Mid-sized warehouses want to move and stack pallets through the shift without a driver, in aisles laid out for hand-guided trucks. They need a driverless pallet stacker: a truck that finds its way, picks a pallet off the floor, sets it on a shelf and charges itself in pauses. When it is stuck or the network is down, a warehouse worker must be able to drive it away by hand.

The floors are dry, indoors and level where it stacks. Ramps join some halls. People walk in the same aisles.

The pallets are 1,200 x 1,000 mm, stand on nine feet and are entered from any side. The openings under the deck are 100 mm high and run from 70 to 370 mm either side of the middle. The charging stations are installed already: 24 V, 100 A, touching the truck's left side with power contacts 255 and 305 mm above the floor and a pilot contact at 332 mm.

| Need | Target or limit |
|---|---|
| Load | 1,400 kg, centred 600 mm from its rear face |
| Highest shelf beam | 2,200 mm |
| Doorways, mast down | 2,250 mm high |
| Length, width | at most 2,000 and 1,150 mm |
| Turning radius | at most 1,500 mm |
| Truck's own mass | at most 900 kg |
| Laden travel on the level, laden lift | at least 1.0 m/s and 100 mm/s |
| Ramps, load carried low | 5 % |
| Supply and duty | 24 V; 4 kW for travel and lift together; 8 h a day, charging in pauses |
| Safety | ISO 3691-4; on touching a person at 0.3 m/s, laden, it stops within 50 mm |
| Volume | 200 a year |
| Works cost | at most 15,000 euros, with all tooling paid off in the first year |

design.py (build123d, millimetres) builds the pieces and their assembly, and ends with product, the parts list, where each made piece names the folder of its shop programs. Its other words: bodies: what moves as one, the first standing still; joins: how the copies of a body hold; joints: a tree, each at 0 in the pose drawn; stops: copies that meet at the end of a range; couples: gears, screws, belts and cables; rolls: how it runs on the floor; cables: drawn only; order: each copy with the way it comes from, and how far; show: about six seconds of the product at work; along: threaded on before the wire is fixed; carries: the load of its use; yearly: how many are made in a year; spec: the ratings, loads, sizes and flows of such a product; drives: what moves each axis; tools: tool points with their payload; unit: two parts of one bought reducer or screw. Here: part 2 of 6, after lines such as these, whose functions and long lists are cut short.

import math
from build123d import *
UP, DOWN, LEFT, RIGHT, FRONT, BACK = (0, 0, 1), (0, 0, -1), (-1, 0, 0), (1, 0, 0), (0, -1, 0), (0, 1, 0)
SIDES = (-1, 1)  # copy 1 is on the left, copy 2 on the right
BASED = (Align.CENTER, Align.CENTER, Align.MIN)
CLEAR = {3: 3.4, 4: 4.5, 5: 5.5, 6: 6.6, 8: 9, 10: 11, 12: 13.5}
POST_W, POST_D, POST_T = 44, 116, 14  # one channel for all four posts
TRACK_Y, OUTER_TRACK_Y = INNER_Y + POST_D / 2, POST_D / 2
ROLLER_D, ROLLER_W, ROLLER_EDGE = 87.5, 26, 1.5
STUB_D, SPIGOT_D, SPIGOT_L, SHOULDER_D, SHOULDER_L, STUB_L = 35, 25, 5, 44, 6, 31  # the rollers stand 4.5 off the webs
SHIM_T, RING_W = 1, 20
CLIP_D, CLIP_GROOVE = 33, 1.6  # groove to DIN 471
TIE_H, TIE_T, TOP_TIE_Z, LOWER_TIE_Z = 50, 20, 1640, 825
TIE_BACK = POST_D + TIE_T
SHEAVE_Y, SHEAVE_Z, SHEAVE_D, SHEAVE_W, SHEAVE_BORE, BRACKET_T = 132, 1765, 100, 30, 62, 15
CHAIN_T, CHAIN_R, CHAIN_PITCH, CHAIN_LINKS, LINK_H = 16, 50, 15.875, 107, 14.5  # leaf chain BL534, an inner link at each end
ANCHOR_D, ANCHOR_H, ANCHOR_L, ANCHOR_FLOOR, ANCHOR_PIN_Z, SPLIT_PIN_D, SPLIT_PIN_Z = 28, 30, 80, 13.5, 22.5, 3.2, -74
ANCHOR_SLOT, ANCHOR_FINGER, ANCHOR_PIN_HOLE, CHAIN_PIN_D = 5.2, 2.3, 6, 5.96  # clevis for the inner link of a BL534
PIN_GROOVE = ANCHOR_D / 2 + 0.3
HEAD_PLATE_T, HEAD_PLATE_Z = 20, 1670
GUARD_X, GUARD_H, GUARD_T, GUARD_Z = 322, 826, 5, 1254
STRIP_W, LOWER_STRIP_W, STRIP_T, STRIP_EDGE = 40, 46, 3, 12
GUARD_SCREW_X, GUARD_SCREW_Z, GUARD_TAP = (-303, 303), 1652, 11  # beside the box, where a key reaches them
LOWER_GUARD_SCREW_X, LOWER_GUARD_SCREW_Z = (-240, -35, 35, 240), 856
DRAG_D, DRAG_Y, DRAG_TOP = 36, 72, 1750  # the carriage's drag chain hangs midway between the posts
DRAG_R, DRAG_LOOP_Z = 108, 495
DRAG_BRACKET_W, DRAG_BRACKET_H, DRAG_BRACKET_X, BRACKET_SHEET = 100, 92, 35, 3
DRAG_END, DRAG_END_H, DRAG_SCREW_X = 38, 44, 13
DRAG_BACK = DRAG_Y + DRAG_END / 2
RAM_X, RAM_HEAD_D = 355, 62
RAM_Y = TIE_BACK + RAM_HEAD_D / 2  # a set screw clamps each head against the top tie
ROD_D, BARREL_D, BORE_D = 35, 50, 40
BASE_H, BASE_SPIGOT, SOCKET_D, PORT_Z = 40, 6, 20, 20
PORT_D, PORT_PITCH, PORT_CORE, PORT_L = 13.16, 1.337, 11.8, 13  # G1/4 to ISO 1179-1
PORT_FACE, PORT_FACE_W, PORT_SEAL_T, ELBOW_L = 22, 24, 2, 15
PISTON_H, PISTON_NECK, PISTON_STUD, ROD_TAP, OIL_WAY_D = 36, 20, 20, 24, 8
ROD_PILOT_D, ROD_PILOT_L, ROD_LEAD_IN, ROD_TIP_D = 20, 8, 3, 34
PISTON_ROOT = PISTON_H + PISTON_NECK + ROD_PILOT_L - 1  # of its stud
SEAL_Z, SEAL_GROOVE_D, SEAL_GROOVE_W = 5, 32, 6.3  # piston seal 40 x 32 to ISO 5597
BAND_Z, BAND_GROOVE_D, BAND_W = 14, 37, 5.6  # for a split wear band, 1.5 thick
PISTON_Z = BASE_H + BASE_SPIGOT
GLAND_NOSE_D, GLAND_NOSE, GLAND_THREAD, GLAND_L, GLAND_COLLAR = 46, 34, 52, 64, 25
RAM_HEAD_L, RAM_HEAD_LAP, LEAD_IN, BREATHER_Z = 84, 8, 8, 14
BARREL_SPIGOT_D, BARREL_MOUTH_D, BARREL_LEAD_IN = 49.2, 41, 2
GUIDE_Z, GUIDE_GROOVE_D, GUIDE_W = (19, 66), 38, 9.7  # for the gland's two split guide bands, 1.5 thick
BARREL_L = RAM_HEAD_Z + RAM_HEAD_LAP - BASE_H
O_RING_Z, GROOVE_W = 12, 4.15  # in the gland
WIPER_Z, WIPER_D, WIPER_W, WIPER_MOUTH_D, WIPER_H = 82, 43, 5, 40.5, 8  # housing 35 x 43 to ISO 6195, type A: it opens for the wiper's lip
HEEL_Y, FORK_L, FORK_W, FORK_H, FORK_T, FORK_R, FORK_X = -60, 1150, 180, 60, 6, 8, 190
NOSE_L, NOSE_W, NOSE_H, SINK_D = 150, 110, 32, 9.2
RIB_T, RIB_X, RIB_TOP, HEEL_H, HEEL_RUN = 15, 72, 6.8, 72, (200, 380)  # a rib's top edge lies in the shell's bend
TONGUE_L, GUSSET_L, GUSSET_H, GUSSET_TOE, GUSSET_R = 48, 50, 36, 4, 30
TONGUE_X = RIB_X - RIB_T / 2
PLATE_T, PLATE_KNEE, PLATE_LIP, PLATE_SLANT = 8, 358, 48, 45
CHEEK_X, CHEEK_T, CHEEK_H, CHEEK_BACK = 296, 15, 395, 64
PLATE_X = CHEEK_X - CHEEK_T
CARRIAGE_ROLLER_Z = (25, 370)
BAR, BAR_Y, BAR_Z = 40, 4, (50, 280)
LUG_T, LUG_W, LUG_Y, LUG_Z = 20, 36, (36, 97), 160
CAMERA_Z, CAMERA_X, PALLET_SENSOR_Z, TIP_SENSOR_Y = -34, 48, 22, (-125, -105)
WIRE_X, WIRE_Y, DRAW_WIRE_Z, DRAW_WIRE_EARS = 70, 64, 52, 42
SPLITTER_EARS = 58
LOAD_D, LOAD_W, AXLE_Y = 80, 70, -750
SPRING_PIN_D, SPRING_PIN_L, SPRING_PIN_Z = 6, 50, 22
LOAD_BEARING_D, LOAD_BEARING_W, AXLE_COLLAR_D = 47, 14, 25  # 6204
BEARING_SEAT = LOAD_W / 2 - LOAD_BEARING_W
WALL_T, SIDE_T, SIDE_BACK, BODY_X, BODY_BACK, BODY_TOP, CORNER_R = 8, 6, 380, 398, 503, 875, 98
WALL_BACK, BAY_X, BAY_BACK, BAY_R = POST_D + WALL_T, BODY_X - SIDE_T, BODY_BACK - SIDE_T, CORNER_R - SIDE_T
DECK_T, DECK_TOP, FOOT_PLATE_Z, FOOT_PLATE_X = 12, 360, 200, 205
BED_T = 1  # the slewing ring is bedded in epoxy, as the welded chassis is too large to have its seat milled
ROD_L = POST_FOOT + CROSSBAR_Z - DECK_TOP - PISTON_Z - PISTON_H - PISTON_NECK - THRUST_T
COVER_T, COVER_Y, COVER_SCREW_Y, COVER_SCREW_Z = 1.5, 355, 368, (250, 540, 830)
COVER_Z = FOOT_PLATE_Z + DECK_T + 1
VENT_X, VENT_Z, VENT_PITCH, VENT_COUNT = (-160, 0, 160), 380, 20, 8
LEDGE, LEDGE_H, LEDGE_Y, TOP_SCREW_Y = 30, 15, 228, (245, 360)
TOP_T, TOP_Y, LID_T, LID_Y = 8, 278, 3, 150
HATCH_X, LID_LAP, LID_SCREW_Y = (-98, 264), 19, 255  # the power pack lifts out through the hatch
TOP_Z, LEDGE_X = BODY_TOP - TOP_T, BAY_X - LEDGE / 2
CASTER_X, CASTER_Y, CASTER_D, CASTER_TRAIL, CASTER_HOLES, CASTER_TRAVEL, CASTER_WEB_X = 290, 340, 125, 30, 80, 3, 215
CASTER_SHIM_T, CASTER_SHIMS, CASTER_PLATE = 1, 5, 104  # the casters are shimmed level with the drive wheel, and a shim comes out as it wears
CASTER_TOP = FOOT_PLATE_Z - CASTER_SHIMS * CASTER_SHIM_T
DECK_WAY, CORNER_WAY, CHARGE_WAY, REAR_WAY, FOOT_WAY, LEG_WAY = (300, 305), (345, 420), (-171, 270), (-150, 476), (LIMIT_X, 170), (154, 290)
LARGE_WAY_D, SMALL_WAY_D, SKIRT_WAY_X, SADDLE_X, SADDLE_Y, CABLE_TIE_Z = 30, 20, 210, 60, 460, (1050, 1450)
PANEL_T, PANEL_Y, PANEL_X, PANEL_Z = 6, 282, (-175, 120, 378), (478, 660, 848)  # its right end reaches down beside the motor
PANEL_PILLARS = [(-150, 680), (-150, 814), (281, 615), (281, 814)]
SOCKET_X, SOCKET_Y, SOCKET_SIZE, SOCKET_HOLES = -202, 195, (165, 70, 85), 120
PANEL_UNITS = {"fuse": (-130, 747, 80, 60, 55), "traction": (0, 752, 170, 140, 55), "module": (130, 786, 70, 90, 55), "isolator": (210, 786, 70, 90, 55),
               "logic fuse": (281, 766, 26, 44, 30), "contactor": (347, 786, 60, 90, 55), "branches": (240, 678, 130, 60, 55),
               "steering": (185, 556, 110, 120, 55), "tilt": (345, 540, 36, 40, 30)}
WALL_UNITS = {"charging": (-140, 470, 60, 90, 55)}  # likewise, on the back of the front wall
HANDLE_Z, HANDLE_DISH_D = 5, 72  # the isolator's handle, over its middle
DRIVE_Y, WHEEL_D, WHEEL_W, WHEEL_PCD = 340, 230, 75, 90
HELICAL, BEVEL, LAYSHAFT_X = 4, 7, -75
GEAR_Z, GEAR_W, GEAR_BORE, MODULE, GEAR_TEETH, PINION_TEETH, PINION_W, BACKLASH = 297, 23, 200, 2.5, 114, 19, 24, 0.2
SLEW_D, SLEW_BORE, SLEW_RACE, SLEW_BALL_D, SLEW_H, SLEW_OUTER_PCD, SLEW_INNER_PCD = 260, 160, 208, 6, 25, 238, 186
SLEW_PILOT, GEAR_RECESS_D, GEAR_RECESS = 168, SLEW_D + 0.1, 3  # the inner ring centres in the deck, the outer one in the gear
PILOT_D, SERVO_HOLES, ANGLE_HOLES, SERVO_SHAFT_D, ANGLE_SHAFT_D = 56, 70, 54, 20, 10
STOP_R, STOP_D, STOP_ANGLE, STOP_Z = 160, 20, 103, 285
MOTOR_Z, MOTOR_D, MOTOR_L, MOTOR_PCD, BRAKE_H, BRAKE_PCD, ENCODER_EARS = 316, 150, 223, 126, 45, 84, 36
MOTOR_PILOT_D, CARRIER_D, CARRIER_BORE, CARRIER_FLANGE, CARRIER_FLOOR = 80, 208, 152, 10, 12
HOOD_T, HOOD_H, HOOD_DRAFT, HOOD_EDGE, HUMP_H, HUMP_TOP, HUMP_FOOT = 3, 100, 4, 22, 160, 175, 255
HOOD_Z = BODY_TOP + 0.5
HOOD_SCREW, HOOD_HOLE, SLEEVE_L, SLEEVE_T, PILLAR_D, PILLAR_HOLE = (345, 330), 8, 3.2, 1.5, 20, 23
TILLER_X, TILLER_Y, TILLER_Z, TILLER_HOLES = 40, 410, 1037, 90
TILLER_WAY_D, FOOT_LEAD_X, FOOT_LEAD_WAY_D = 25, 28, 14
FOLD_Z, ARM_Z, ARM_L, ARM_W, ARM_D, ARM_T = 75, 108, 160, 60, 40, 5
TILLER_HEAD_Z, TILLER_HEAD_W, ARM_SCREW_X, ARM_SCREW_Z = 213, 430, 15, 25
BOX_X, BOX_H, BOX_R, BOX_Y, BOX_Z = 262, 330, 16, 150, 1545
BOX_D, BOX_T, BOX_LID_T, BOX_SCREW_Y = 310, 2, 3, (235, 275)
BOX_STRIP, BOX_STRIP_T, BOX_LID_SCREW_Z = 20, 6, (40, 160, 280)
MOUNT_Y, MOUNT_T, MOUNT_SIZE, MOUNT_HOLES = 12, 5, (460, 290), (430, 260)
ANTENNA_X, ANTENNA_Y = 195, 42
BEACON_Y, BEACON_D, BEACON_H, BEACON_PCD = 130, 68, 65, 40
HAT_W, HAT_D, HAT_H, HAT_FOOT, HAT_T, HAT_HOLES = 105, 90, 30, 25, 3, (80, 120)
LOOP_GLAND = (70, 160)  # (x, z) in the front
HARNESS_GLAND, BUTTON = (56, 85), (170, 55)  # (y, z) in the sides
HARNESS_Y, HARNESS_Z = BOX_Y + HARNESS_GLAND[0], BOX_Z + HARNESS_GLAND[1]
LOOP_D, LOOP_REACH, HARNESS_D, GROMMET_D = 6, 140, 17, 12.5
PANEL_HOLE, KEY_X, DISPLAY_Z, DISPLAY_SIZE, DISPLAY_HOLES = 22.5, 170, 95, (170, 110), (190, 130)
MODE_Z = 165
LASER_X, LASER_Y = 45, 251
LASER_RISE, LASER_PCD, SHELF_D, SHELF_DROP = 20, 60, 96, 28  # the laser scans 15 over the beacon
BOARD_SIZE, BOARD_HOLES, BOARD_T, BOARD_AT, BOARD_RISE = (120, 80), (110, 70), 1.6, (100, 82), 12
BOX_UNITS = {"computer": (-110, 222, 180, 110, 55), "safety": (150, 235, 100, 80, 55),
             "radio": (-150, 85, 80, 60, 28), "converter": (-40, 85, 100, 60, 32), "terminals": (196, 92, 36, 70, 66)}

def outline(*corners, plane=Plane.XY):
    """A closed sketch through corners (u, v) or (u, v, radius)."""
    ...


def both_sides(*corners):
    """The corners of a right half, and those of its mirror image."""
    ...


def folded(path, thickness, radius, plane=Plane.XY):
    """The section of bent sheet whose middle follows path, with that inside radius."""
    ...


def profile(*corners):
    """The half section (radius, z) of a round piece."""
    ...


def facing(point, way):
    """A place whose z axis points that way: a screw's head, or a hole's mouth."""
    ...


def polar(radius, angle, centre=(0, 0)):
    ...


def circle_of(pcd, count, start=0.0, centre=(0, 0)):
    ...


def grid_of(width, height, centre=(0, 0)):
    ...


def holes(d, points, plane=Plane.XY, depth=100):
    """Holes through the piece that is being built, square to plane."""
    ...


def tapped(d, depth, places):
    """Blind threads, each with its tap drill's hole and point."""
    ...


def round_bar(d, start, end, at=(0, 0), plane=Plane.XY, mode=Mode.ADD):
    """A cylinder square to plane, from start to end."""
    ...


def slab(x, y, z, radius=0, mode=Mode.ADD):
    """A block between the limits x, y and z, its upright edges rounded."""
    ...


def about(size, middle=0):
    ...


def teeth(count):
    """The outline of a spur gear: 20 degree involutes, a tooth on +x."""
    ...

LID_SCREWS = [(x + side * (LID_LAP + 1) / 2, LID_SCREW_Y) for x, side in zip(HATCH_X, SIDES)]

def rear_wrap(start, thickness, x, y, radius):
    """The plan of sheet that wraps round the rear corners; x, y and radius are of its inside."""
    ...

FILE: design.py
def make_guard():
    with BuildPart() as guard:
        with BuildSketch(Plane.XZ):
            RectangleRounded(2 * GUARD_X, GUARD_H, 10)
        extrude(amount=-GUARD_T)
        holes(10, [(x, GUARD_SCREW_Z - GUARD_Z) for x in GUARD_SCREW_X], Plane.XZ)  # wide, as the pane grows with heat
        holes(10, [(x, LOWER_GUARD_SCREW_Z - GUARD_Z) for x in LOWER_GUARD_SCREW_X], Plane.XZ)
    return guard.part


def guard_strip(width, screws):
    with BuildPart() as strip:
        extrude(outline(*both_sides((GUARD_X, -STRIP_EDGE, 3), (GUARD_X, width - STRIP_EDGE, 3)), plane=Plane.XZ), amount=STRIP_T, dir=BACK)
        holes(CLEAR[6], [(x, 0) for x in screws], Plane.XZ)
    return strip.part


def make_guard_strip():
    return guard_strip(STRIP_W, GUARD_SCREW_X)


def make_lower_guard_strip():
    return guard_strip(LOWER_STRIP_W, LOWER_GUARD_SCREW_X)


def make_drag_chain_bracket():
    """Stands on the top tie and holds the drag chain's fixed end."""
    half = BRACKET_SHEET / 2
    with BuildPart() as bracket:
        extrude(folded([(TIE_BACK, half), (DRAG_BACK + half, half), (DRAG_BACK + half, DRAG_BRACKET_H)], BRACKET_SHEET, BRACKET_SHEET, Plane.YZ),
                amount=DRAG_BRACKET_W / 2, both=True)
        holes(CLEAR[6], [(side * DRAG_BRACKET_X, POST_D + TIE_T / 2) for side in SIDES])
        holes(CLEAR[5], [(side * DRAG_SCREW_X, DRAG_TOP - TOP_TIE_Z - TIE_H) for side in SIDES], Plane.XZ.offset(-DRAG_BACK))
    return bracket.part


# ---------------------------------------------------------------- rams
def groove(inner, outer, z, width):
    revolve(profile((inner, z), (outer, z), (outer, z + width), (inner, z + width)), Axis.Z, mode=Mode.SUBTRACT)


def drilled(d, depth, places):
    """Blind holes that end in the drill's point."""
    with BuildPart() as tool:
        revolve(profile((0, 0), (d / 2, 0), (d / 2, -depth), (0, -depth - 0.3 * d)), Axis.Z)
    with Locations(*places):
        add(tool.part, mode=Mode.SUBTRACT)


def make_ram_base():
    spigot, port = BORE_D / 2 - 0.2, facing((0, PORT_FACE, PORT_Z), BACK)
    with BuildPart() as base:
        revolve(profile((0, -10), (SOCKET_D / 2 - 1, -10), (SOCKET_D / 2, -9), (SOCKET_D / 2, 0), (BARREL_D / 2, 0), (BARREL_D / 2, BASE_H - 2),
                        (BARREL_D / 2 - 2, BASE_H), (spigot, BASE_H), (spigot, PISTON_Z - 1), (spigot - 1, PISTON_Z), (0, PISTON_Z)), Axis.Z)
        drilled(OIL_WAY_D, PISTON_Z - PORT_Z, [Pos(0, 0, PISTON_Z)])  # oil way
        slab(about(BARREL_D), (PORT_FACE, BARREL_D), about(PORT_FACE_W, PORT_Z), mode=Mode.SUBTRACT)  # the flat that the port's seal bears on
        drilled(PORT_CORE, PORT_FACE + 4, [port])
        round_bar(PORT_D, -PORT_FACE, PORT_L - PORT_FACE, (0, PORT_Z), Plane.XZ, Mode.SUBTRACT)  # port G1/4
    return base.part


def make_ram_barrel():
    """Honed cylinder tube; its top is ground true to the bore, with a lead-in for the piston's seal."""
    bore, wall, spigot, shoulder = BORE_D / 2, BARREL_D / 2, BARREL_SPIGOT_D / 2 - 0.02, BARREL_L - RAM_HEAD_LAP - 1
    with BuildPart() as barrel:
        revolve(profile((bore, 0), (wall, 0), (wall, shoulder), (spigot, shoulder), (spigot, BARREL_L), (BARREL_MOUTH_D / 2, BARREL_L), (bore, BARREL_L - BARREL_LEAD_IN)),
                Axis.Z)
    return barrel.part


def make_ram_head():
    """Welded over the barrel's end; a cone leads the piston's seal in, and the gland screws into its M52 x 1.5 thread."""
    lap, bore, thread, step = BARREL_SPIGOT_D / 2, GLAND_NOSE_D / 2, GLAND_THREAD / 2, RAM_HEAD_L - GLAND_L + GLAND_NOSE - 2
    with BuildPart() as head:
        revolve(profile((lap, 0.5), (lap + 0.5, 0), (RAM_HEAD_D / 2, 0), (RAM_HEAD_D / 2, RAM_HEAD_L), (thread, RAM_HEAD_L), (thread, step), (bore + 1, step),
                        (bore, step - 2), (bore, RAM_HEAD_LAP + LEAD_IN), (BARREL_MOUTH_D / 2 - 0.3, RAM_HEAD_LAP), (lap, RAM_HEAD_LAP)), Axis.Z)
        round_bar(5, -RAM_HEAD_D, 0, (0, BREATHER_Z), Plane.XZ, Mode.SUBTRACT)  # M5, for the breather
    return head.part


def make_ram_gland():
    """Carries the O-ring, the wiper and the two bands that guide the rod; its own bore stays clear."""
    bore, nose, thread, top = ROD_D / 2 + 0.25, GLAND_NOSE_D / 2 - 0.04, GLAND_THREAD / 2, GLAND_L + GLAND_COLLAR
    with BuildPart() as gland:
        revolve(profile((bore + 1, 0), (nose - 1, 0), (nose, 1), (nose, GLAND_NOSE), (thread - 1, GLAND_NOSE), (thread, GLAND_NOSE + 1), (thread, GLAND_L),
                        (RAM_HEAD_D / 2, GLAND_L), (RAM_HEAD_D / 2, top - 1), (RAM_HEAD_D / 2 - 1, top), (bore, top), (bore, 1)), Axis.Z)
        groove(nose - 2.35, thread, O_RING_Z, GROOVE_W)
        groove(thread - 1.2, thread + 1, GLAND_L - GROOVE_W, GROOVE_W)  # thread relief
        groove(0, WIPER_D / 2, WIPER_Z, WIPER_W)
        round_bar(WIPER_MOUTH_D, WIPER_Z, top, mode=Mode.SUBTRACT)
        for z in GUIDE_Z:
            groove(0, GUIDE_GROOVE_D / 2, z, GUIDE_W)
        drilled(5, 6, [Pos(x, y, top) for x, y in circle_of(GLAND_THREAD, 2)])  # for a pin spanner
    return gland.part


def make_piston_rod():
    """Chromed shaft, tapped at both ends: a reamed bore below centres the piston, and a ground cone above leads the gland on."""
    r = ROD_D / 2
    with BuildPart() as rod:
        revolve(profile((0, 0), (r, 0), (r, ROD_L - ROD_LEAD_IN), (ROD_TIP_D / 2, ROD_L), (0, ROD_L)), Axis.Z)
        drilled(ROD_PILOT_D, ROD_PILOT_L, [facing((0, 0, 0), DOWN)])
        tapped(12, ROD_PILOT_L + ROD_TAP, [facing((0, 0, 0), DOWN)])
        tapped(12, ROD_TAP, [facing((0, 0, ROD_L), UP)])
    return rod.part


def make_piston():
    """Its faces end the stroke at both ends; its M12 stud screws into the rod, with thread lock."""
    band, neck, top = BORE_D / 2 - 0.2, ROD_D / 2 - 1, PISTON_H + PISTON_NECK
    pilot, root = ROD_PILOT_D / 2 - 0.02, PISTON_ROOT
    with BuildPart() as piston:
        revolve(profile((0, 0), (band - 1, 0), (band, 1), (band, PISTON_H), (neck, PISTON_H), (neck, top), (pilot, top), (pilot, root - 0.5),
                        (pilot - 0.5, root), (6, root), (6, root + PISTON_STUD - 1), (5, root + PISTON_STUD), (0, root + PISTON_STUD)), Axis.Z)
        groove(SEAL_GROOVE_D / 2, BORE_D, SEAL_Z, SEAL_GROOVE_W)
        groove(BAND_GROOVE_D / 2, BORE_D, BAND_Z, BAND_W)
        groove(4.7, 7, root, GROOVE_W)  # thread relief
        drilled(5, 6, [facing((x, y, 0), DOWN) for x, y in circle_of(22, 2)])  # for a pin spanner
    return piston.part


# ---------------------------------------------------------------- carriage and forks
def make_carriage_plate():
    middle = HEEL_Y + PLATE_T / 2
    with BuildPart() as plate:
        extrude(folded([(middle, -FORK_H), (middle, PLATE_KNEE), polar(PLATE_LIP, PLATE_SLANT, (middle, PLATE_KNEE))], PLATE_T, 10, Plane.YZ), amount=PLATE_X,
                both=True)
        for side in SIDES:  # for the ribs, the leg between them, the tip sensor's cable and the shell's tongue
            slab((side * (FORK_X - FORK_W / 2 + FORK_T), side * (FORK_X + RIB_X + RIB_T / 2 + 0.5)), about(40, middle), (-FORK_H, -FORK_T), mode=Mode.SUBTRACT)
            slab(about(2 * TONGUE_X + 1, side * FORK_X), about(40, middle), (-FORK_H, 0), mode=Mode.SUBTRACT)
        with BuildSketch(Plane.XZ):  # the camera's window
            with Locations((0, CAMERA_Z)):
                RectangleRounded(70, 28, 6)
        extrude(amount=100, mode=Mode.SUBTRACT)
        holes(CLEAR[6], [(side * CAMERA_X, CAMERA_Z) for side in SIDES], Plane.XZ)
        holes(18, [(0, PALLET_SENSOR_Z)], Plane.XZ)  # M18 x 1
    return plate.part


def make_carriage_cheek():
    front = HEEL_Y + 2
    with BuildPart() as cheek:
        extrude(outline((front, -FORK_H), (10, -FORK_H, 20), (CHEEK_BACK, -15, 20), (CHEEK_BACK, LUG_Z), (LUG_Y[0], LUG_Z), (LUG_Y[0], LUG_Z + LUG_T),
                        (CHEEK_BACK, LUG_Z + LUG_T), (CHEEK_BACK, CHEEK_H, 20), (front + 32, CHEEK_H, 5), (front, CHEEK_H - 32, 5), plane=Plane.YZ),
                        amount=CHEEK_T / 2, both=True)
        holes(SPIGOT_D, [(TRACK_Y, z) for z in CARRIAGE_ROLLER_Z], Plane.YZ)
    return cheek.part


def carriage_bar(d, places):
    with BuildPart() as bar:
        slab(about(2 * PLATE_X), (0, BAR), about(BAR))
        tapped(d, 14, places)
    return bar.part


def make_lower_carriage_bar():
    return carriage_bar(6, [facing((WIRE_X, BAR, 0), BACK)])


def make_upper_carriage_bar():
    return carriage_bar(5, [place for side in SIDES
                            for place in (facing((side * DRAG_SCREW_X - 2 * DRAG_R, BAR, 0), BACK), Pos(side * SPLITTER_EARS, BAR / 2, BAR / 2))])


def make_anchor_lug():
    front, back = (y - (SHEAVE_Y - CHAIN_R) for y in LUG_Y)
    with BuildPart() as lug:
        extrude(outline(*both_sides((LUG_W / 2, front), (LUG_W / 2, back, 8))), amount=LUG_T, dir=UP)
        holes(CLEAR[12], [(0, 0)])
    return lug.part


def make_fork_rib():
    """Stiffens the fork inside its shell, deepens toward the heel, and rises behind the plate to both bars."""
    tip, shank, back, top = HEEL_Y - FORK_L + NOSE_L + 20, HEEL_Y + PLATE_T, BAR_Y + BAR, BAR_Z[1] + BAR + 10
    with BuildPart() as rib:
        extrude(outline((tip, -RIB_TOP), (tip, -28, 5), (tip + 450, -FORK_H), (HEEL_Y - HEEL_RUN[1], -FORK_H), (HEEL_Y - HEEL_RUN[0], -HEEL_H), (back, -HEEL_H, 30),
                        (back, BAR_Z[0]), (BAR_Y, BAR_Z[0]), (BAR_Y, BAR_Z[0] + BAR), (back, BAR_Z[0] + BAR), (back, BAR_Z[0] + BAR + 20), (BAR_Y, BAR_Z[1]),
                        (BAR_Y, top, 8), (shank, top), (shank, -RIB_TOP), plane=Plane.YZ), amount=RIB_T / 2, both=True)
    return rib.part


def make_heel_gusset():
    """Rounds the heel over a rib; it is welded right through, and both its toes are ground in."""
    with BuildPart() as gusset:
        extrude(outline((0, 0), (0, GUSSET_H), (-GUSSET_TOE, GUSSET_H), (-3 * GUSSET_TOE, 3 * GUSSET_TOE, GUSSET_R), (-GUSSET_L, GUSSET_TOE), (-GUSSET_L, 0),
                        plane=Plane.YZ), amount=RIB_T / 2, both=True)
    return gusset.part


def make_fork_shell():
    """Its top runs on under the carriage plate as a tongue between the ribs, so that no cross seam carries the heel's pull."""
    flank = (FORK_W - FORK_T) / 2
    with BuildPart() as shell:
        extrude(folded(both_sides((-flank, -FORK_H), (-flank, -FORK_T / 2)), FORK_T, FORK_R, Plane.XZ), amount=FORK_L - NOSE_L, dir=FRONT)
        slab(about(2 * TONGUE_X - 0.4), (0, TONGUE_L), (-FORK_T, 0))
    return shell.part


def make_fork_nose():
    """The fork's tip: it narrows, and its flanges run out upward."""
    bend = FORK_R + FORK_T
    root, tip = FORK_W / 2 - bend, NOSE_W / 2 - bend
    along = Vector(tip - root, -NOSE_L, 0)
    edge = Plane(origin=(root, 0, 0), x_dir=Vector(UP).cross(along), z_dir=along)
    flank = Plane(origin=edge.from_local_coords((bend, 0, 0)), x_dir=along, z_dir=edge.x_dir)
    with BuildPart() as flange:
        extrude(folded([(-1, -FORK_T / 2), (bend - FORK_T / 2, -FORK_T / 2), (bend - FORK_T / 2, -FORK_H)], FORK_T, FORK_R, edge), amount=along.length, dir=along)
        split(bisect_by=Plane(origin=edge.origin, z_dir=edge.x_dir))
        extrude(outline((10, FORK_H), (along.length, NOSE_H), (along.length, FORK_H), plane=flank), amount=bend, both=True, mode=Mode.SUBTRACT)
    with BuildPart() as nose:
        extrude(outline(*both_sides((root, 0), (tip, -NOSE_L))), amount=FORK_T, dir=DOWN)
        add(flange.part)
        mirror(flange.part, about=Plane.YZ)
        with Locations(*[(0, y) for y in TIP_SENSOR_Y]):
            CounterSinkHole(CLEAR[4] / 2, SINK_D / 2, counter_sink_angle=90)
    return nose.part


# ---------------------------------------------------------------- motor carrier and steering gears
def make_motor_carrier():
    """Hangs from the deck and centres in the slewing ring. The traction motor stands still in it while the gearbox steers, so no lead moves."""
    outside, bore, pilot, rim, floor = SLEW_BORE / 2 - 0.04, CARRIER_BORE / 2, MOTOR_PILOT_D / 2, CARRIER_D / 2, MOTOR_Z - DECK_TOP
    foot = floor - CARRIER_FLOOR
    with BuildPart() as carrier:
        revolve(profile((pilot, foot), (outside - 1, foot), (outside, foot + 1), (outside, 0), (rim, 0), (rim, CARRIER_FLANGE), (bore + 1, CARRIER_FLANGE),
                        (bore, CARRIER_FLANGE - 1), (bore, floor), (pilot + 0.5, floor), (pilot, floor - 0.5)), Axis.Z)
        holes(CLEAR[10], circle_of(SLEW_INNER_PCD, 8, 22.5))
        holes(8, MOTOR_SCREWS)
    return carrier.part


def make_ring_gear():
    with BuildPart() as gear:
        extrude(teeth(GEAR_TEETH), amount=GEAR_W, dir=UP)
        holes(GEAR_BORE, [(0, 0)])
        round_bar(GEAR_RECESS_D, GEAR_W - GEAR_RECESS, GEAR_W, mode=Mode.SUBTRACT)
        holes(CLEAR[10], circle_of(SLEW_OUTER_PCD, 8, 22.5))
    return gear.part


KEYS = {20: (6, 12.8), 10: (3, 6.4)}  # DIN 6885: by shaft, the keyway's width and its floor from the axis


def pinion(bore):
    with BuildPart() as gear:
        extrude(teeth(PINION_TEETH), amount=PINION_W, dir=UP)
        holes(bore, [(0, 0)])
        slab((0, KEYS[bore][1]), about(KEYS[bore][0]), (0, PINION_W), mode=Mode.SUBTRACT)
    return gear.part


def make_steering_pinion():
    return pinion(SERVO_SHAFT_D)


def make_sensor_pinion():
    return pinion(ANGLE_SHAFT_D)


# ---------------------------------------------------------------- covers, panel and tiller
def unit_ears(width, height):
    """Where the screws of a boxed electrical unit sit: two in each of its lips, or one if it is narrow."""
    return grid_of(width - 20, height + 14) if width > 90 else [(0, side * (height / 2 + 7)) for side in SIDES]


PANEL_HOLES, WALL_UNIT_HOLES, MOUNT_UNIT_HOLES = ([(x + u, z + v) for x, z, width, height, _ in units.values() for u, v in unit_ears(width, height)]
                                                  for units in (PANEL_UNITS, WALL_UNITS, BOX_UNITS))
TILLER_PILLARS = grid_of(TILLER_HOLES, TILLER_HOLES, (TILLER_X, TILLER_Y))
HOOD_PILLARS = [(side * HOOD_SCREW[0], HOOD_SCREW[1]) for side in SIDES]


def make_electrical_panel():
    """Thick, as it holds the units' threads and spreads the controller's heat."""
    (left, step, right), (low, middle, top) = PANEL_X, PANEL_Z
    with BuildPart() as panel:
        extrude(outline((left, middle, 5), (step, middle, 5), (step, low, 5), (right, low, 5), (right, top, 5), (left, top, 5), plane=Plane.XZ), amount=PANEL_T, dir=FRONT)
        holes(5, PANEL_HOLES, Plane.XZ)
        holes(CLEAR[8] + 1, PANEL_PILLARS, Plane.XZ)
    return panel.part


def make_rear_cover():
    with BuildPart() as cover:
        extrude(rear_wrap(COVER_Y, COVER_T, BODY_X, BODY_BACK, CORNER_R), amount=BODY_TOP - COVER_Z, dir=UP)
        holes(CLEAR[6] + 1, [(COVER_SCREW_Y, z - COVER_Z) for z in COVER_SCREW_Z], Plane.YZ, 2 * BODY_X)
        x, z, *_ = PANEL_UNITS["isolator"]
        holes(HANDLE_DISH_D + 4, [(x, z + HANDLE_Z - COVER_Z)], Plane.XZ.offset(-BODY_BACK))
        with BuildSketch(Plane.XZ.offset(-BODY_BACK)):
            with Locations(*[(x, VENT_Z + k * VENT_PITCH) for x in VENT_X for k in range(VENT_COUNT)]):
                SlotOverall(120, 7)
        extrude(amount=10, both=True, mode=Mode.SUBTRACT)
    return cover.part


def make_top_plate():
    """Its front corners are cut away for the rams and the harness, and its hatch opens toward the mast."""
    wide, ram, (left, right) = BODY_X - 1, RAM_X - BARREL_D / 2 - 4, HATCH_X
    with BuildPart() as plate:
        extrude(outline(*both_sides((ram, LID_Y, 5), (ram, LEDGE_Y + 2, 10), (BAY_X - 1, LEDGE_Y + 2, 3), (BAY_X - 1, SIDE_BACK + 2), (wide, SIDE_BACK + 2),
                                    (wide, BODY_BACK - 1, CORNER_R - 1))), amount=TOP_T, dir=UP)
        extrude(outline((left, LID_Y), (right, LID_Y), (right, TOP_Y, 8), (left, TOP_Y, 8)), amount=TOP_T, dir=UP, mode=Mode.SUBTRACT)
        holes(CLEAR[8], [(side * LEDGE_X, y) for side in SIDES for y in TOP_SCREW_Y])
        holes(PILLAR_D + 0.4, [*TILLER_PILLARS, *HOOD_PILLARS])
        holes(LARGE_WAY_D, [(TILLER_X, TILLER_Y), (CHARGE_WAY[0], SOCKET_Y)])
        holes(CLEAR[5], [(x, SOCKET_Y) for x in about(SOCKET_HOLES, SOCKET_X)])
        holes(6, LID_SCREWS)
    return plate.part


def pillar(height, d):
    with BuildPart() as post:
        Cylinder(PILLAR_D / 2, height, align=BASED)
        tapped(d, 18, [facing((0, 0, height), UP)])
    return post.part


def make_tiller_pillar():
    return pillar(TILLER_Z - TOP_Z, 8)


def make_hood_pillar():
    return pillar(HOOD_Z + HOOD_H - HOOD_T - TOP_Z, 6)


def make_panel_pillar():
    return pillar(PANEL_Y - PANEL_T - WALL_BACK, 8)


def make_pump_lid():
    """Covers the hatch over the power pack and its filler, and carries no lead."""
    with BuildPart() as lid:
        slab((HATCH_X[0] - LID_LAP, HATCH_X[1] + LID_LAP), (LID_Y, TOP_Y), (0, LID_T), 5)
        holes(CLEAR[6], LID_SCREWS)
    return lid.part


def hood_form(inset=0.0, below=0.0):
    """The hood as a solid, that far inside its skin: a drafted plan, a hump under the tiller, and a rolled edge."""
    x, sweep_r = BODY_X - inset + below * math.tan(math.radians(HOOD_DRAFT)), 70
    grow = x - BODY_X
    slope = math.atan2(HUMP_H - HOOD_H, HUMP_FOOT - HUMP_TOP)
    foot, top = (reach - inset * math.tan(slope / 2) for reach in (HUMP_FOOT, HUMP_TOP))
    crest = both_sides((top, HUMP_H - inset, sweep_r - inset), (foot, HOOD_H - inset, sweep_r + inset), (2 * BODY_X, HOOD_H - inset), (2 * BODY_X, -below))
    with BuildPart() as form:
        extrude(outline(*both_sides((x, TOP_Y + 2 - grow, 40 + grow), (x, BODY_BACK + grow, CORNER_R + grow)), plane=Plane.XY.offset(-below)), amount=2 * HUMP_H,
                dir=UP, taper=HOOD_DRAFT)
        extrude(outline(*[(u + TILLER_X, *rest) for u, *rest in crest], plane=Plane.XZ), amount=2 * BODY_BACK, dir=BACK, mode=Mode.INTERSECT)
        fillet([edge for edge in form.edges() if edge.bounding_box().min.Z > HOOD_H / 2 and abs(edge.tangent_at(0.5).Y) < 0.9999 or
                edge.bounding_box().min.Z > HOOD_H / 2 and abs(edge.center().X) > BODY_X - 30], HOOD_EDGE - inset)
    return form.part


def make_hood():
    with BuildPart() as hood:
        add(hood_form())
        add(hood_form(HOOD_T, 10), mode=Mode.SUBTRACT)
        holes(PILLAR_HOLE, TILLER_PILLARS, depth=2 * HUMP_H)
        holes(TILLER_WAY_D, [(TILLER_X, TILLER_Y)], depth=2 * HUMP_H)
        holes(FOOT_LEAD_WAY_D, [(TILLER_X + FOOT_LEAD_X, TILLER_Y)], depth=2 * HUMP_H)
        holes(HOOD_HOLE, HOOD_PILLARS, depth=2 * HUMP_H)
    return hood.part


def make_tiller_arm():
    with BuildPart() as arm:
        slab(about(ARM_W), about(ARM_D), (0, ARM_L), 2 * ARM_T)
        slab(about(ARM_W - 2 * ARM_T), about(ARM_D - 2 * ARM_T), (0, ARM_L), ARM_T, Mode.SUBTRACT)
        holes(CLEAR[6], [(side * ARM_SCREW_X, ARM_SCREW_Z) for side in SIDES], Plane.XZ.offset(ARM_D / 2), 10)
        holes(5, [(side * ARM_SCREW_X, ARM_L - ARM_SCREW_Z) for side in SIDES], Plane.XZ.offset(ARM_D / 2), 10)
    return arm.part


# ---------------------------------------------------------------- control box
MOUNT_POSTS = grid_of(*MOUNT_HOLES, (0, BOX_H / 2))
HAT_SCREWS = grid_of(*HAT_HOLES)
LASER_SCREWS = circle_of(LASER_PCD, 3)
BOX_IN = BOX_X - BOX_T


def make_box_shell():
    flank = BOX_X - BOX_T / 2
    with BuildPart() as shell:
        extrude(folded(both_sides((-flank, 0), (-flank, BOX_H - BOX_T / 2)), BOX_T, BOX_R, Plane.XZ), amount=BOX_D, dir=BACK)
        roof = Plane.XY.offset(BOX_H)
        holes(GROMMET_D, [(side * ANTENNA_X, ANTENNA_Y) for side in SIDES] + [(0, BEACON_Y)], roof, 10)
        holes(LARGE_WAY_D, [(LASER_X, LASER_Y)], roof, 10)  # the laser's plug passes it
        holes(CLEAR[5], [(LASER_X + x, LASER_Y + y) for x, y in LASER_SCREWS], roof, 10)
        holes(CLEAR[4], [(x, BEACON_Y + y) for x, y in HAT_SCREWS], roof, 10)
        holes(CLEAR[8], [(y - BOX_Y, HEAD_PLATE_Z + HEAD_PLATE_T / 2 - BOX_Z) for y in BOX_SCREW_Y], Plane.YZ, 2 * BOX_X)
        holes(PANEL_HOLE, [BUTTON], Plane.YZ, 2 * BOX_X)
        holes(25.5, [HARNESS_GLAND], Plane.YZ.offset(BOX_X), 10)
    return shell.part


def make_box_front():
    """Front and floor in one, welded into the shell."""
    top = BOX_H - BOX_T
    with BuildPart() as front:
        extrude(folded([(BOX_T / 2, top), (BOX_T / 2, BOX_T / 2), (BOX_D - BOX_LID_T, BOX_T / 2)], BOX_T, BOX_T, Plane.YZ), amount=BOX_IN, both=True)
        fillet(front.edges().filter_by(Axis.Y).group_by(Axis.Z)[-1], BOX_R + 0.5)
        holes(7.1, MOUNT_POSTS, Plane.XZ, 10)  # for clinch standoffs M5
        holes(16.5, [LOOP_GLAND], Plane.XZ, 10)
    return front.part


def make_box_strip():
    with BuildPart() as strip:
        slab(about(BOX_STRIP), (-BOX_STRIP_T, 0), (20, BOX_H - 30))
        holes(5, [(0, z) for z in BOX_LID_SCREW_Z], Plane.XZ)
    return strip.part


def make_box_lid():
    with BuildPart() as lid:
        extrude(outline(*both_sides((BOX_IN - 0.5, 0, 3), (BOX_IN - 0.5, BOX_H - BOX_T - 0.5, BOX_R)), plane=Plane.XZ), amount=BOX_LID_T, dir=FRONT)
        slab(about(DISPLAY_SIZE[0] + 1), about(20), about(DISPLAY_SIZE[1] + 1, DISPLAY_Z), mode=Mode.SUBTRACT)
        holes(CLEAR[5] + 0.5, [(side * (BOX_IN - BOX_STRIP / 2), z) for side in SIDES for z in BOX_LID_SCREW_Z], Plane.XZ)
        holes(CLEAR[5], grid_of(*DISPLAY_HOLES, (0, DISPLAY_Z)), Plane.XZ)
        holes(PANEL_HOLE, [(side * KEY_X, z) for z in (DISPLAY_Z, MODE_Z) for side in SIDES], Plane.XZ)
    return lid.part


def make_mounting_plate():
    with BuildPart() as plate:
        with BuildSketch(Plane.XZ):
            with Locations((0, BOX_H / 2)):
                RectangleRounded(*MOUNT_SIZE, 6)
        extrude(amount=-MOUNT_T)
        holes(CLEAR[5] + 0.5, MOUNT_POSTS, Plane.XZ)
        holes(5, MOUNT_UNIT_HOLES, Plane.XZ)
        holes(4.2, grid_of(*BOARD_HOLES, BOARD_AT), Plane.XZ)  # for clinch standoffs M3
        holes(42, [LOOP_GLAND], Plane.XZ)
    return plate.part


def make_beacon_stand():
    flank, top = (HAT_D - HAT_T) / 2, HAT_H - HAT_T / 2
    with BuildPart() as stand:
        extrude(folded(both_sides((-HAT_D / 2 - HAT_FOOT, HAT_T / 2), (-flank, HAT_T / 2), (-flank, top)), HAT_T, HAT_T, Plane.YZ), amount=HAT_W / 2, both=True)
        holes(CLEAR[4], HAT_SCREWS)
        holes(CLEAR[5], circle_of(BEACON_PCD, 3, 90))
        holes(12, [(0, 0)])
    return stand.part


def make_laser_shelf():
    """A channel welded under the box's roof from corner to corner; the laser is screwed to it, and levelled by shims on its spacers."""
    flank = (SHELF_D - BRACKET_SHEET) / 2
    with BuildPart() as shelf:
        extrude(folded(both_sides((-flank, -SHELF_DROP), (-flank, -BRACKET_SHEET / 2)), BRACKET_SHEET, BRACKET_SHEET, Plane.YZ), amount=BOX_IN - BOX_R, both=True)
        holes(CLEAR[5], [(LASER_X + x, y) for x, y in LASER_SCREWS])
        holes(LARGE_WAY_D + 6, [(LASER_X, 0)])
    return shelf.part


def make_driver_board():
    with BuildPart() as board:
        slab(about(BOARD_SIZE[0]), about(BOARD_SIZE[1]), (0, BOARD_T))
        holes(3.2, grid_of(*BOARD_HOLES))
    return board.part


# ---------------------------------------------------------------- standard parts
SOCKET_KEY = {3: 2.5, 4: 3, 5: 4, 6: 5, 8: 6, 10: 8, 12: 10}


def hexagon(across, start, end, mode=Mode.ADD):
    with BuildSketch(Plane.XY.offset(start)) as section:
        RegularPolygon(across / 2, 6, major_radius=False)
    extrude(section.sketch, amount=end - start, mode=mode)


def shank(d, length):
    return (0, -length), (0.4 * d, -length), (d / 2, 0.1 * d - length)


def make_cap_screw(d, length):
    """ISO 4762"""
    head = {3: 5.5, 4: 7, 5: 8.5, 6: 10, 8: 13, 10: 16, 12: 18}[d] / 2
    with BuildPart() as screw:
        revolve(profile(*shank(d, length), (d / 2, 0), (head, 0), (head, 0.9 * d), (head - 0.1 * d, d), (0, d)), Axis.Z)
        hexagon(SOCKET_KEY[d], 0.45 * d, d, Mode.SUBTRACT)
    return screw.part

def make_button_screw(d, length):
    """ISO 7380"""
    head, high = {4: 7.6, 5: 9.5, 6: 10.5, 8: 14, 10: 17.5}[d] / 2, 0.55 * d
    with BuildPart() as screw:
        revolve(profile(*shank(d, length), (d / 2, 0), (head, 0), (head, 0.15 * high), (0.85 * head, 0.5 * high), (0.45 * head, high), (0, high)), Axis.Z)
        hexagon(0.62 * d, 0.3 * high, high, Mode.SUBTRACT)
    return screw.part


def make_countersunk_screw(d, length):
    """ISO 10642"""
    with BuildPart() as screw:
        revolve(profile(*shank(d, length), (d / 2, -0.62 * d), (1.12 * d, 0), (0, 0)), Axis.Z)
        hexagon(0.62 * d, -0.45 * d, 0, Mode.SUBTRACT)
    return screw.part


def make_bolt(d, length):
    """ISO 4017"""
    with BuildPart() as bolt:
        revolve(profile(*shank(d, length), (d / 2, 0), (0, 0)), Axis.Z)
        hexagon(d + 6, 0, {10: 6.4, 12: 7.5}[d])
    return bolt.part


def make_set_screw(d, length):
    """ISO 4026"""
    with BuildPart() as screw:
        revolve(profile(*shank(d, length), (d / 2, 0), (0, 0)), Axis.Z)
        hexagon(d / 2, -d / 2, 0, Mode.SUBTRACT)
    return screw.part


def make_nut(d, across, high):
    with BuildPart() as nut:
        hexagon(across, 0, high)
        holes(d, [(0, 0)])
    return nut.part


def make_lock_nut(d):
    """ISO 10511"""
    across, thread, high = {4: (7, 3.2, 5), 5: (8, 4.7, 6.2)}[d]
    with BuildPart() as nut:
        hexagon(across, 0, thread)
        round_bar(across - 1, thread, high)
        holes(d, [(0, 0)])
    return nut.part


def make_ring(bore, d, high):
    """Washers, shims, bushes, spacers and standoffs."""
    with BuildPart() as ring:
        Cylinder(d / 2, high, align=BASED)
        holes(bore, [(0, 0)])
    return ring.part


def make_circlip():
    """DIN 471, 35 x 1.5"""
    with BuildPart() as clip:
        round_bar(41, 0, 1.5, (-0.8, 0))
        for side in SIDES:
            round_bar(7, 0, 1.5, (19.5, side * 5))
        holes(CLIP_D, [(0, 0)])
        holes(2.5, [(19.5, side * 5) for side in SIDES])
        slab((10, 30), about(3), (0, 1.5), mode=Mode.SUBTRACT)
    return clip.part


def make_chain_pin():
    """The chain maker's hardened pin: a head at one end, a clip's groove at the other."""
    with BuildPart() as pin:
        round_bar(9, -ANCHOR_D / 2 - 1.5, -ANCHOR_D / 2)
        round_bar(CHAIN_PIN_D, -ANCHOR_D / 2, PIN_GROOVE + 2.2)
        groove(2.5, CHAIN_PIN_D, PIN_GROOVE, 0.75)
    return pin.part


def make_chain_end():
    """The last inner and outer link of a lift chain, from the anchor's pin."""
    leaves = [(side * (ANCHOR_FINGER + ANCHOR_SLOT) / 2, ANCHOR_SLOT - 0.4, 0) for side in SIDES]
    leaves += [(x, ANCHOR_FINGER, CHAIN_PITCH) for x, _ in row(3, ANCHOR_FINGER + ANCHOR_SLOT, 0)]
    with BuildPart() as end:
        for x, thickness, z in leaves:
            with BuildSketch(Plane.YZ.offset(x)):
                with Locations((0, z + CHAIN_PITCH / 2)):
                    SlotCenterToCenter(CHAIN_PITCH, LINK_H, rotation=90)
            extrude(amount=thickness / 2, both=True)
        for k in (1, 2):
            round_bar(CHAIN_PIN_D, -10, 10, (0, k * CHAIN_PITCH), Plane.YZ)
        holes(ANCHOR_PIN_HOLE, [(0, 0)], Plane.YZ)
    return end.part


def make_split_pin():
    """ISO 1234, its legs spread."""
    wire = SPLIT_PIN_D - 0.3
    with BuildPart() as pin:
        round_bar(wire, -6.5, 7)
        with Locations(Pos(0, 0, 9) * Rot(90, 0, 0)):
            Torus(2.2, 0.8)
        for side in SIDES:
            with Locations(Pos(side * 0.5, 0, -5.5) * Rot(0, 180 - side * 40, 0)):
                Cylinder(wire / 4, 7, align=BASED)
    return pin.part


def make_spring_pin():
    """ISO 8752, as it sits in its hole."""
    outside, bore = SPRING_PIN_D / 2 + 0.02, SPRING_PIN_D / 2 - 1.2
    with BuildPart() as pin:
        revolve(profile((bore, 0), (outside - 0.3, 0), (outside, 1.2), (outside, SPRING_PIN_L - 1.2), (outside - 0.3, SPRING_PIN_L), (bore, SPRING_PIN_L)), Axis.Z)
        slab(about(0.3), (0, SPRING_PIN_D), (0, SPRING_PIN_L), mode=Mode.SUBTRACT)
    return pin.part


def make_e_clip():
    """DIN 6799, 5"""
    with BuildPart() as clip:
        add(make_ring(5, 11, 0.7))
        slab((0, 6), about(4.1), (0, 0.7), mode=Mode.SUBTRACT)
    return clip.part


def make_o_ring(bore, cord):
    with BuildPart() as ring:
        Torus((bore + cord) / 2, cord / 2)
    return ring.part


def make_lip_seal(bore, d, high):
    """A U-section between those diameters, its lips spread at z = 0."""
    with BuildPart() as seal:
        inside, outside = bore / 2 - 0.4, d / 2 + 0.4
        revolve(profile((inside, 0), (inside + 1.5, 0), ((inside + outside) / 2, high / 2), (outside - 1.5, 0), (outside, 0), (outside - 0.4, high),
                        (inside + 0.4, high)), Axis.Z)
    return seal.part


def make_rod_wiper():
    """Its heel snaps into the groove, and its lip stands out of the gland."""
    rod, heel, neck, high = ROD_D / 2, WIPER_D / 2 + 0.2, WIPER_MOUTH_D / 2 - 0.3, WIPER_W - 0.2
    with BuildPart() as wiper:
        revolve(profile((rod + 0.6, 0), (heel, 0), (heel, high), (neck, high), (rod + 0.5, WIPER_H), (rod - 0.4, WIPER_H), (rod + 0.6, high - 1)), Axis.Z)
    return wiper.part


def make_split_band(bore, d, width):
    with BuildPart() as band:
        add(make_ring(bore, d, width))
        slab((0, d), about(1.5), (0, width), mode=Mode.SUBTRACT)
    return band.part


def make_breather():
    with BuildPart() as breather:
        round_bar(5, -6, 0)
        hexagon(8, 0, 5)
        holes(2, [(0, 0)])
    return breather.part


def make_raced_ring(bore, race, width, ball):
    """An inner ring with its row of balls."""
    with BuildPart() as ring:
        Cylinder(race / 2 - 0.5, width, align=BASED)
        with Locations((0, 0, width / 2)):
            Torus(race / 2, ball / 2)
        holes(bore, [(0, 0)])
    return ring.part


def make_grooved_ring(race, d, width, ball):
    """The outer ring that runs on those balls."""
    with BuildPart() as ring:
        Cylinder(d / 2, width, align=BASED)
        holes(race + 1, [(0, 0)])
        with Locations((0, 0, width / 2)):
            Torus(race / 2, ball / 2 + 0.05, mode=Mode.SUBTRACT)
    return ring.part


def make_mast_roller():
    with BuildPart() as roller:
        round_bar(ROLLER_D, 0.5, ROLLER_W + 0.5)
        holes(55, [(0, 0)])
        with Locations((0, 0, RING_W / 2)):
            Torus(27, 5.05, mode=Mode.SUBTRACT)
        fillet(roller.edges().filter_by(GeomType.CIRCLE).group_by(SortBy.RADIUS)[-1], ROLLER_EDGE)
    return roller.part


def make_load_roller():
    half, seat, bore = LOAD_W / 2, BEARING_SEAT, (LOAD_BEARING_D - 0.016) / 2
    with BuildPart() as roller:
        revolve(profile((bore, -half), (LOAD_D / 2, -half, 4), (LOAD_D / 2, half, 4), (bore, half), (bore, seat), (20, seat), (20, -seat), (bore, -seat)), Axis.Z)
    return roller.part


def make_hood_sleeve():
    """Takes the screw's preload past the plastic."""
    with BuildPart() as sleeve:
        round_bar(HOOD_HOLE - 0.4, 0, SLEEVE_L)
        round_bar(18, SLEEVE_L, SLEEVE_L + SLEEVE_T)
        holes(6.2, [(0, 0)])
    return sleeve.part


def make_grommet():
    with BuildPart() as grommet:
        revolve(profile((2.5, -3.5), (6, -3.5), (7.2, -1.5), (GROMMET_D / 2, -1.5), (GROMMET_D / 2, 1.5), (7.8, 1.5), (7, 3.5), (2.5, 3.5)), Axis.Z)
    return grommet.part


def make_cable_bush(hole, length):
    """Rubber, a little larger than the hole that it lines."""
    with BuildPart() as bush:
        round_bar(hole + 5, 0, 2)
        round_bar(hole + 0.4, -length, 0)
        holes(hole - 5, [(0, 0)])
    return bush.part


def make_cable_saddle():
    with BuildPart() as saddle:
        slab(about(14), (-8, 8), (0, 4))
        slab(about(14), (8, 36), (0, 11))
        slab(about(14), (11, 33), (0, 8), mode=Mode.SUBTRACT)
        holes(CLEAR[5], [(0, 0)])
    return saddle.part


def make_cable_tie():
    """Round a ram's barrel and the harness behind it."""
    with BuildPart() as tie:
        with BuildSketch() as inside:
            Circle(BARREL_D / 2)
            with Locations((0, HARNESS_Y - RAM_Y)):
                Circle(HARNESS_D / 2)
            make_hull()
        extrude(offset(inside.sketch, 1.5, mode=Mode.PRIVATE), amount=8, dir=UP)
        extrude(inside.sketch, amount=8, dir=UP, mode=Mode.SUBTRACT)
    return tie.part


def make_gland(d, cable):
    with BuildPart() as gland:
        revolve(profile((cable / 2, -10), (d / 2, -10), (d / 2, 8), (d / 2 + 2, 8), (d / 2 + 2, 24, 5), (cable / 2, 24)), Axis.Z)
        hexagon(d + 5, 0, 5)
        holes(cable, [(0, 0)])
    return gland.part


# ---------------------------------------------------------------- casters and drive unit: bought
def make_caster_mount():
    """Plate, spring pot and the plunger that carries the swivel; the pot's rim is the hard stop. z = 0 is the floor."""
    plate, rim = CASTER_TOP - 8, 144 + CASTER_TRAVEL
    with BuildPart() as mount:
        slab(about(CASTER_PLATE), about(CASTER_PLATE), (plate, CASTER_TOP), 10)
        revolve(profile((0, plate), (36, plate), (36, rim), (26, rim), (26, 144), (12.05, 144), (12.05, 154), (20.05, 154), (20.05, 164.1), (0, 164.1)), Axis.Z)
        holes(CLEAR[10], grid_of(CASTER_HOLES, CASTER_HOLES), depth=300)
    return mount.part


def make_caster_fork():
    axle = CASTER_D / 2
    with BuildPart() as fork:
        extrude(outline((-28, 135), (28, 135), (CASTER_TRAIL + 16, axle - 16, 12), (CASTER_TRAIL - 14, axle - 16, 12), plane=Plane.YZ), amount=28, both=True)
        slab(about(46), about(200), (0, 131), mode=Mode.SUBTRACT)
        revolve(profile((0, 131), (38, 131), (38, 143.95), (12, 143.95), (12, 154.05), (20, 154.05), (20, 164), (0, 164)), Axis.Z)
        round_bar(15, -31, 31, (CASTER_TRAIL, axle), Plane.YZ)
    return fork.part


def make_caster_wheel():
    with BuildPart() as wheel:
        revolve(profile(*[(r, z, *rest) for z, r, *rest in both_sides((22.8, 7.55), (22.8, 20), (12, 24), (12, 44), (22.5, 48), (22.5, CASTER_D / 2, 8))]), Axis.Z)
    return wheel.part


def make_drive_wheel():
    """Polyurethane on an iron rim; z = 0 bears on the hub."""
    half = WHEEL_W / 2
    with BuildPart() as wheel:
        revolve(profile((25, 0), (78, 0), (84, -half), (WHEEL_D / 2, -half, 8), (WHEEL_D / 2, half, 8), (84, half), (78, 10), (25, 10)), Axis.Z)
        holes(CLEAR[10], circle_of(WHEEL_PCD, 5))
    return wheel.part


AXLE = Plane.YZ.shift_origin((0, 0, WHEEL_D / 2))
MOTOR_SCREWS, GEAR_SCREWS = circle_of(MOTOR_PCD, 4, 45), circle_of(SLEW_OUTER_PCD, 8, 22.5)


def make_gearbox_housing():
    """The steering axis is z, the floor z = 0. The lug on its flange meets the steering stops."""
    with BuildPart() as housing:
        round_bar(164, -128, -44, plane=AXLE)
        fillet(housing.edges().sort_by(Axis.X)[0], 22)
        round_bar(96, -44, -18, plane=AXLE)
        slab((-114, -44), about(84), (WHEEL_D / 2, 240), 14)
        with BuildSketch(Plane.XY.offset(238)):
            with Locations((LAYSHAFT_X, 0)):
                Circle(70)
            Circle(48)
        extrude(amount=STOP_Z - 238)
        round_bar(SLEW_D, STOP_Z, GEAR_Z)
        slab(about(24), (-STOP_R - 8, 0), (STOP_Z, GEAR_Z))
        round_bar(GEAR_BORE - 0.1, GEAR_Z, GEAR_Z + 5)
        for d, start, end in ((148, -104, -58), (52, -120, -104), (72, -58, -30), (62, -30, -18)):  # crown wheel's room, bearing and seal seats
            round_bar(d, start, end, plane=AXLE, mode=Mode.SUBTRACT)
        for d, start, end, x in ((25.1, 170, 248, LAYSHAFT_X), (126, 248, 276, LAYSHAFT_X), (36, 248, 276, 0), (40.6, 276, MOTOR_Z, 0)):
            round_bar(d, start, end, (x, 0), mode=Mode.SUBTRACT)
        holes(10, GEAR_SCREWS, Plane.XY.offset(GEAR_Z), 12)
    return housing.part


def make_wheel_shaft():
    """Hub, shaft and crown wheel, along z."""
    with BuildPart() as shaft:
        revolve(profile((0, 9), (24, 9), (24.95, 8), (24.95, 0), (58, 0), (58, -16), (20, -16), (20, -30), (17.5, -30), (17.5, -87), (70, -87), (70, -94),
                        (58, -100), (16, -100), (16, -104), (12.5, -104), (12.5, -119), (0, -119)), Axis.Z)
        holes(10, circle_of(WHEEL_PCD, 5), depth=16)
    return shaft.part


def make_layshaft():
    """Bevel pinion below, helical wheel above."""
    with BuildPart() as shaft:
        revolve(profile((0, 160), (8, 160), (11, 184), (11, 190), (12.5, 190), (12.5, 248.05), (18, 248.05), (18, 251), (59.5, 251), (59.5, 273), (18, 273),
                        (18, 275.95), (0, 275.95)), Axis.Z)
    return shaft.part


def make_input_pinion():
    """The motor's shaft carries it; its neck runs in the housing's lip seal."""
    top, floor = MOTOR_Z - 5, MOTOR_Z - 32
    with BuildPart() as gear:
        revolve(profile((0, 248.05), (15, 248.05), (15, 276.05), (20, 276.05), (20, top), (9.5, top), (9.5, floor), (0, floor)), Axis.Z)
        slab((8, 10), about(14), (floor, top))  # drives on the motor shaft's flat
    return gear.part


def make_slewing_inner_ring():
    with BuildPart() as ring:
        Cylinder(SLEW_RACE / 2 - 0.5, SLEW_H, align=BASED)
        round_bar(SLEW_PILOT, SLEW_H, SLEW_H + 5)
        with Locations((0, 0, 10)):
            Torus(SLEW_RACE / 2, SLEW_BALL_D / 2)
        holes(SLEW_BORE, [(0, 0)])
        holes(10, circle_of(SLEW_INNER_PCD, 8, 22.5))
    return ring.part


def make_slewing_ring_bed():
    """Spread on the waxed ring and cured with the screws loose, it fills the deck's warp; then the screws are tightened."""
    with BuildPart() as bed:
        add(make_ring(SLEW_PILOT + 0.4, SLEW_RACE - 1, BED_T))
        holes(CLEAR[10], circle_of(SLEW_INNER_PCD, 8, 22.5))
    return bed.part


def make_slewing_outer_ring():
    with BuildPart() as ring:
        Cylinder(SLEW_D / 2, SLEW_H, align=BASED)
        holes(SLEW_RACE + 1, [(0, 0)])
        with Locations((0, 0, 15)):
            Torus(SLEW_RACE / 2, SLEW_BALL_D / 2 + 0.05, mode=Mode.SUBTRACT)
        holes(CLEAR[10], GEAR_SCREWS)
        holes(17.5, GEAR_SCREWS, Plane.XY.offset(SLEW_H), 11)
    return ring.part


MOTOR_STUDS, BRAKE_LEAD, ENCODER_LEAD = [(x, 86, MOTOR_L + 8) for x in (19, 0, -19)], (28, 30), (0, 18)


def make_traction_stator():
    with BuildPart() as stator:
        Cylinder(MOTOR_D / 2, MOTOR_L, align=BASED)
        round_bar(MOTOR_PILOT_D - 0.06, -4, 0)
        with BuildSketch(Plane.XY.offset(12)):  # channels for the screws
            with PolarLocations(MOTOR_PCD / 2 + 10, 4, 45):
                SlotCenterToCenter(20, 19)
        extrude(amount=MOTOR_L, mode=Mode.SUBTRACT)
        with BuildSketch(Plane.XY.offset(30)):  # cooling ribs
            with Locations(*[Rot(0, 0, 90 * quarter + 10 * k) * Pos(MOTOR_D / 2, 0) for quarter in range(4) for k in range(-2, 3)]):
                Rectangle(14, 7)
        extrude(amount=130, mode=Mode.SUBTRACT)
        slab(about(56), (60, 100), (MOTOR_L - 55, MOTOR_L - 6), 6)  # terminal box, between two of the slewing ring's screws
        for x, y, top in MOTOR_STUDS:
            round_bar(12, MOTOR_L - 6, top, (x, y))
        round_bar(86, 20, MOTOR_L - 20, mode=Mode.SUBTRACT)
        holes(25.1, [(0, 0)], depth=300)
        holes(CLEAR[8], MOTOR_SCREWS, depth=13)
        holes(5, circle_of(BRAKE_PCD, 3, 90), Plane.XY.offset(MOTOR_L), 15)
    return stator.part


def make_traction_rotor():
    top = MOTOR_L + BRAKE_H + 24
    with BuildPart() as rotor:
        revolve(profile((0, -30), (9, -30), (9.5, -29), (9.5, -5), (12.5, -5), (12.5, 20.05), (17, 20.05), (17, 45), (42.5, 45), (42.5, 175), (17, 175),
                        (17, MOTOR_L - 20.05), (12.5, MOTOR_L - 20.05), (12.5, MOTOR_L), (7.5, MOTOR_L), (7.5, top), (0, top)), Axis.Z)
        slab((8, 10), about(14), (-30, -5), mode=Mode.SUBTRACT)
        slab((0, 9.5), about(4.97), (MOTOR_L + 2, MOTOR_L + 18))  # key 5 x 5 to DIN 6885, for the brake's hub
    return rotor.part


def make_brake_body():
    with BuildPart() as body:
        Cylinder(50, BRAKE_H, align=BASED)
        round_bar(10, BRAKE_H, BRAKE_H + 8, BRAKE_LEAD)
        round_bar(68, 4, 12.2, mode=Mode.SUBTRACT)
        holes(26, [(0, 0)])
        holes(CLEAR[5], circle_of(BRAKE_PCD, 3, 90))
        holes(4, circle_of(2 * ENCODER_EARS, 2), Plane.XY.offset(BRAKE_H), 12)
    return body.part
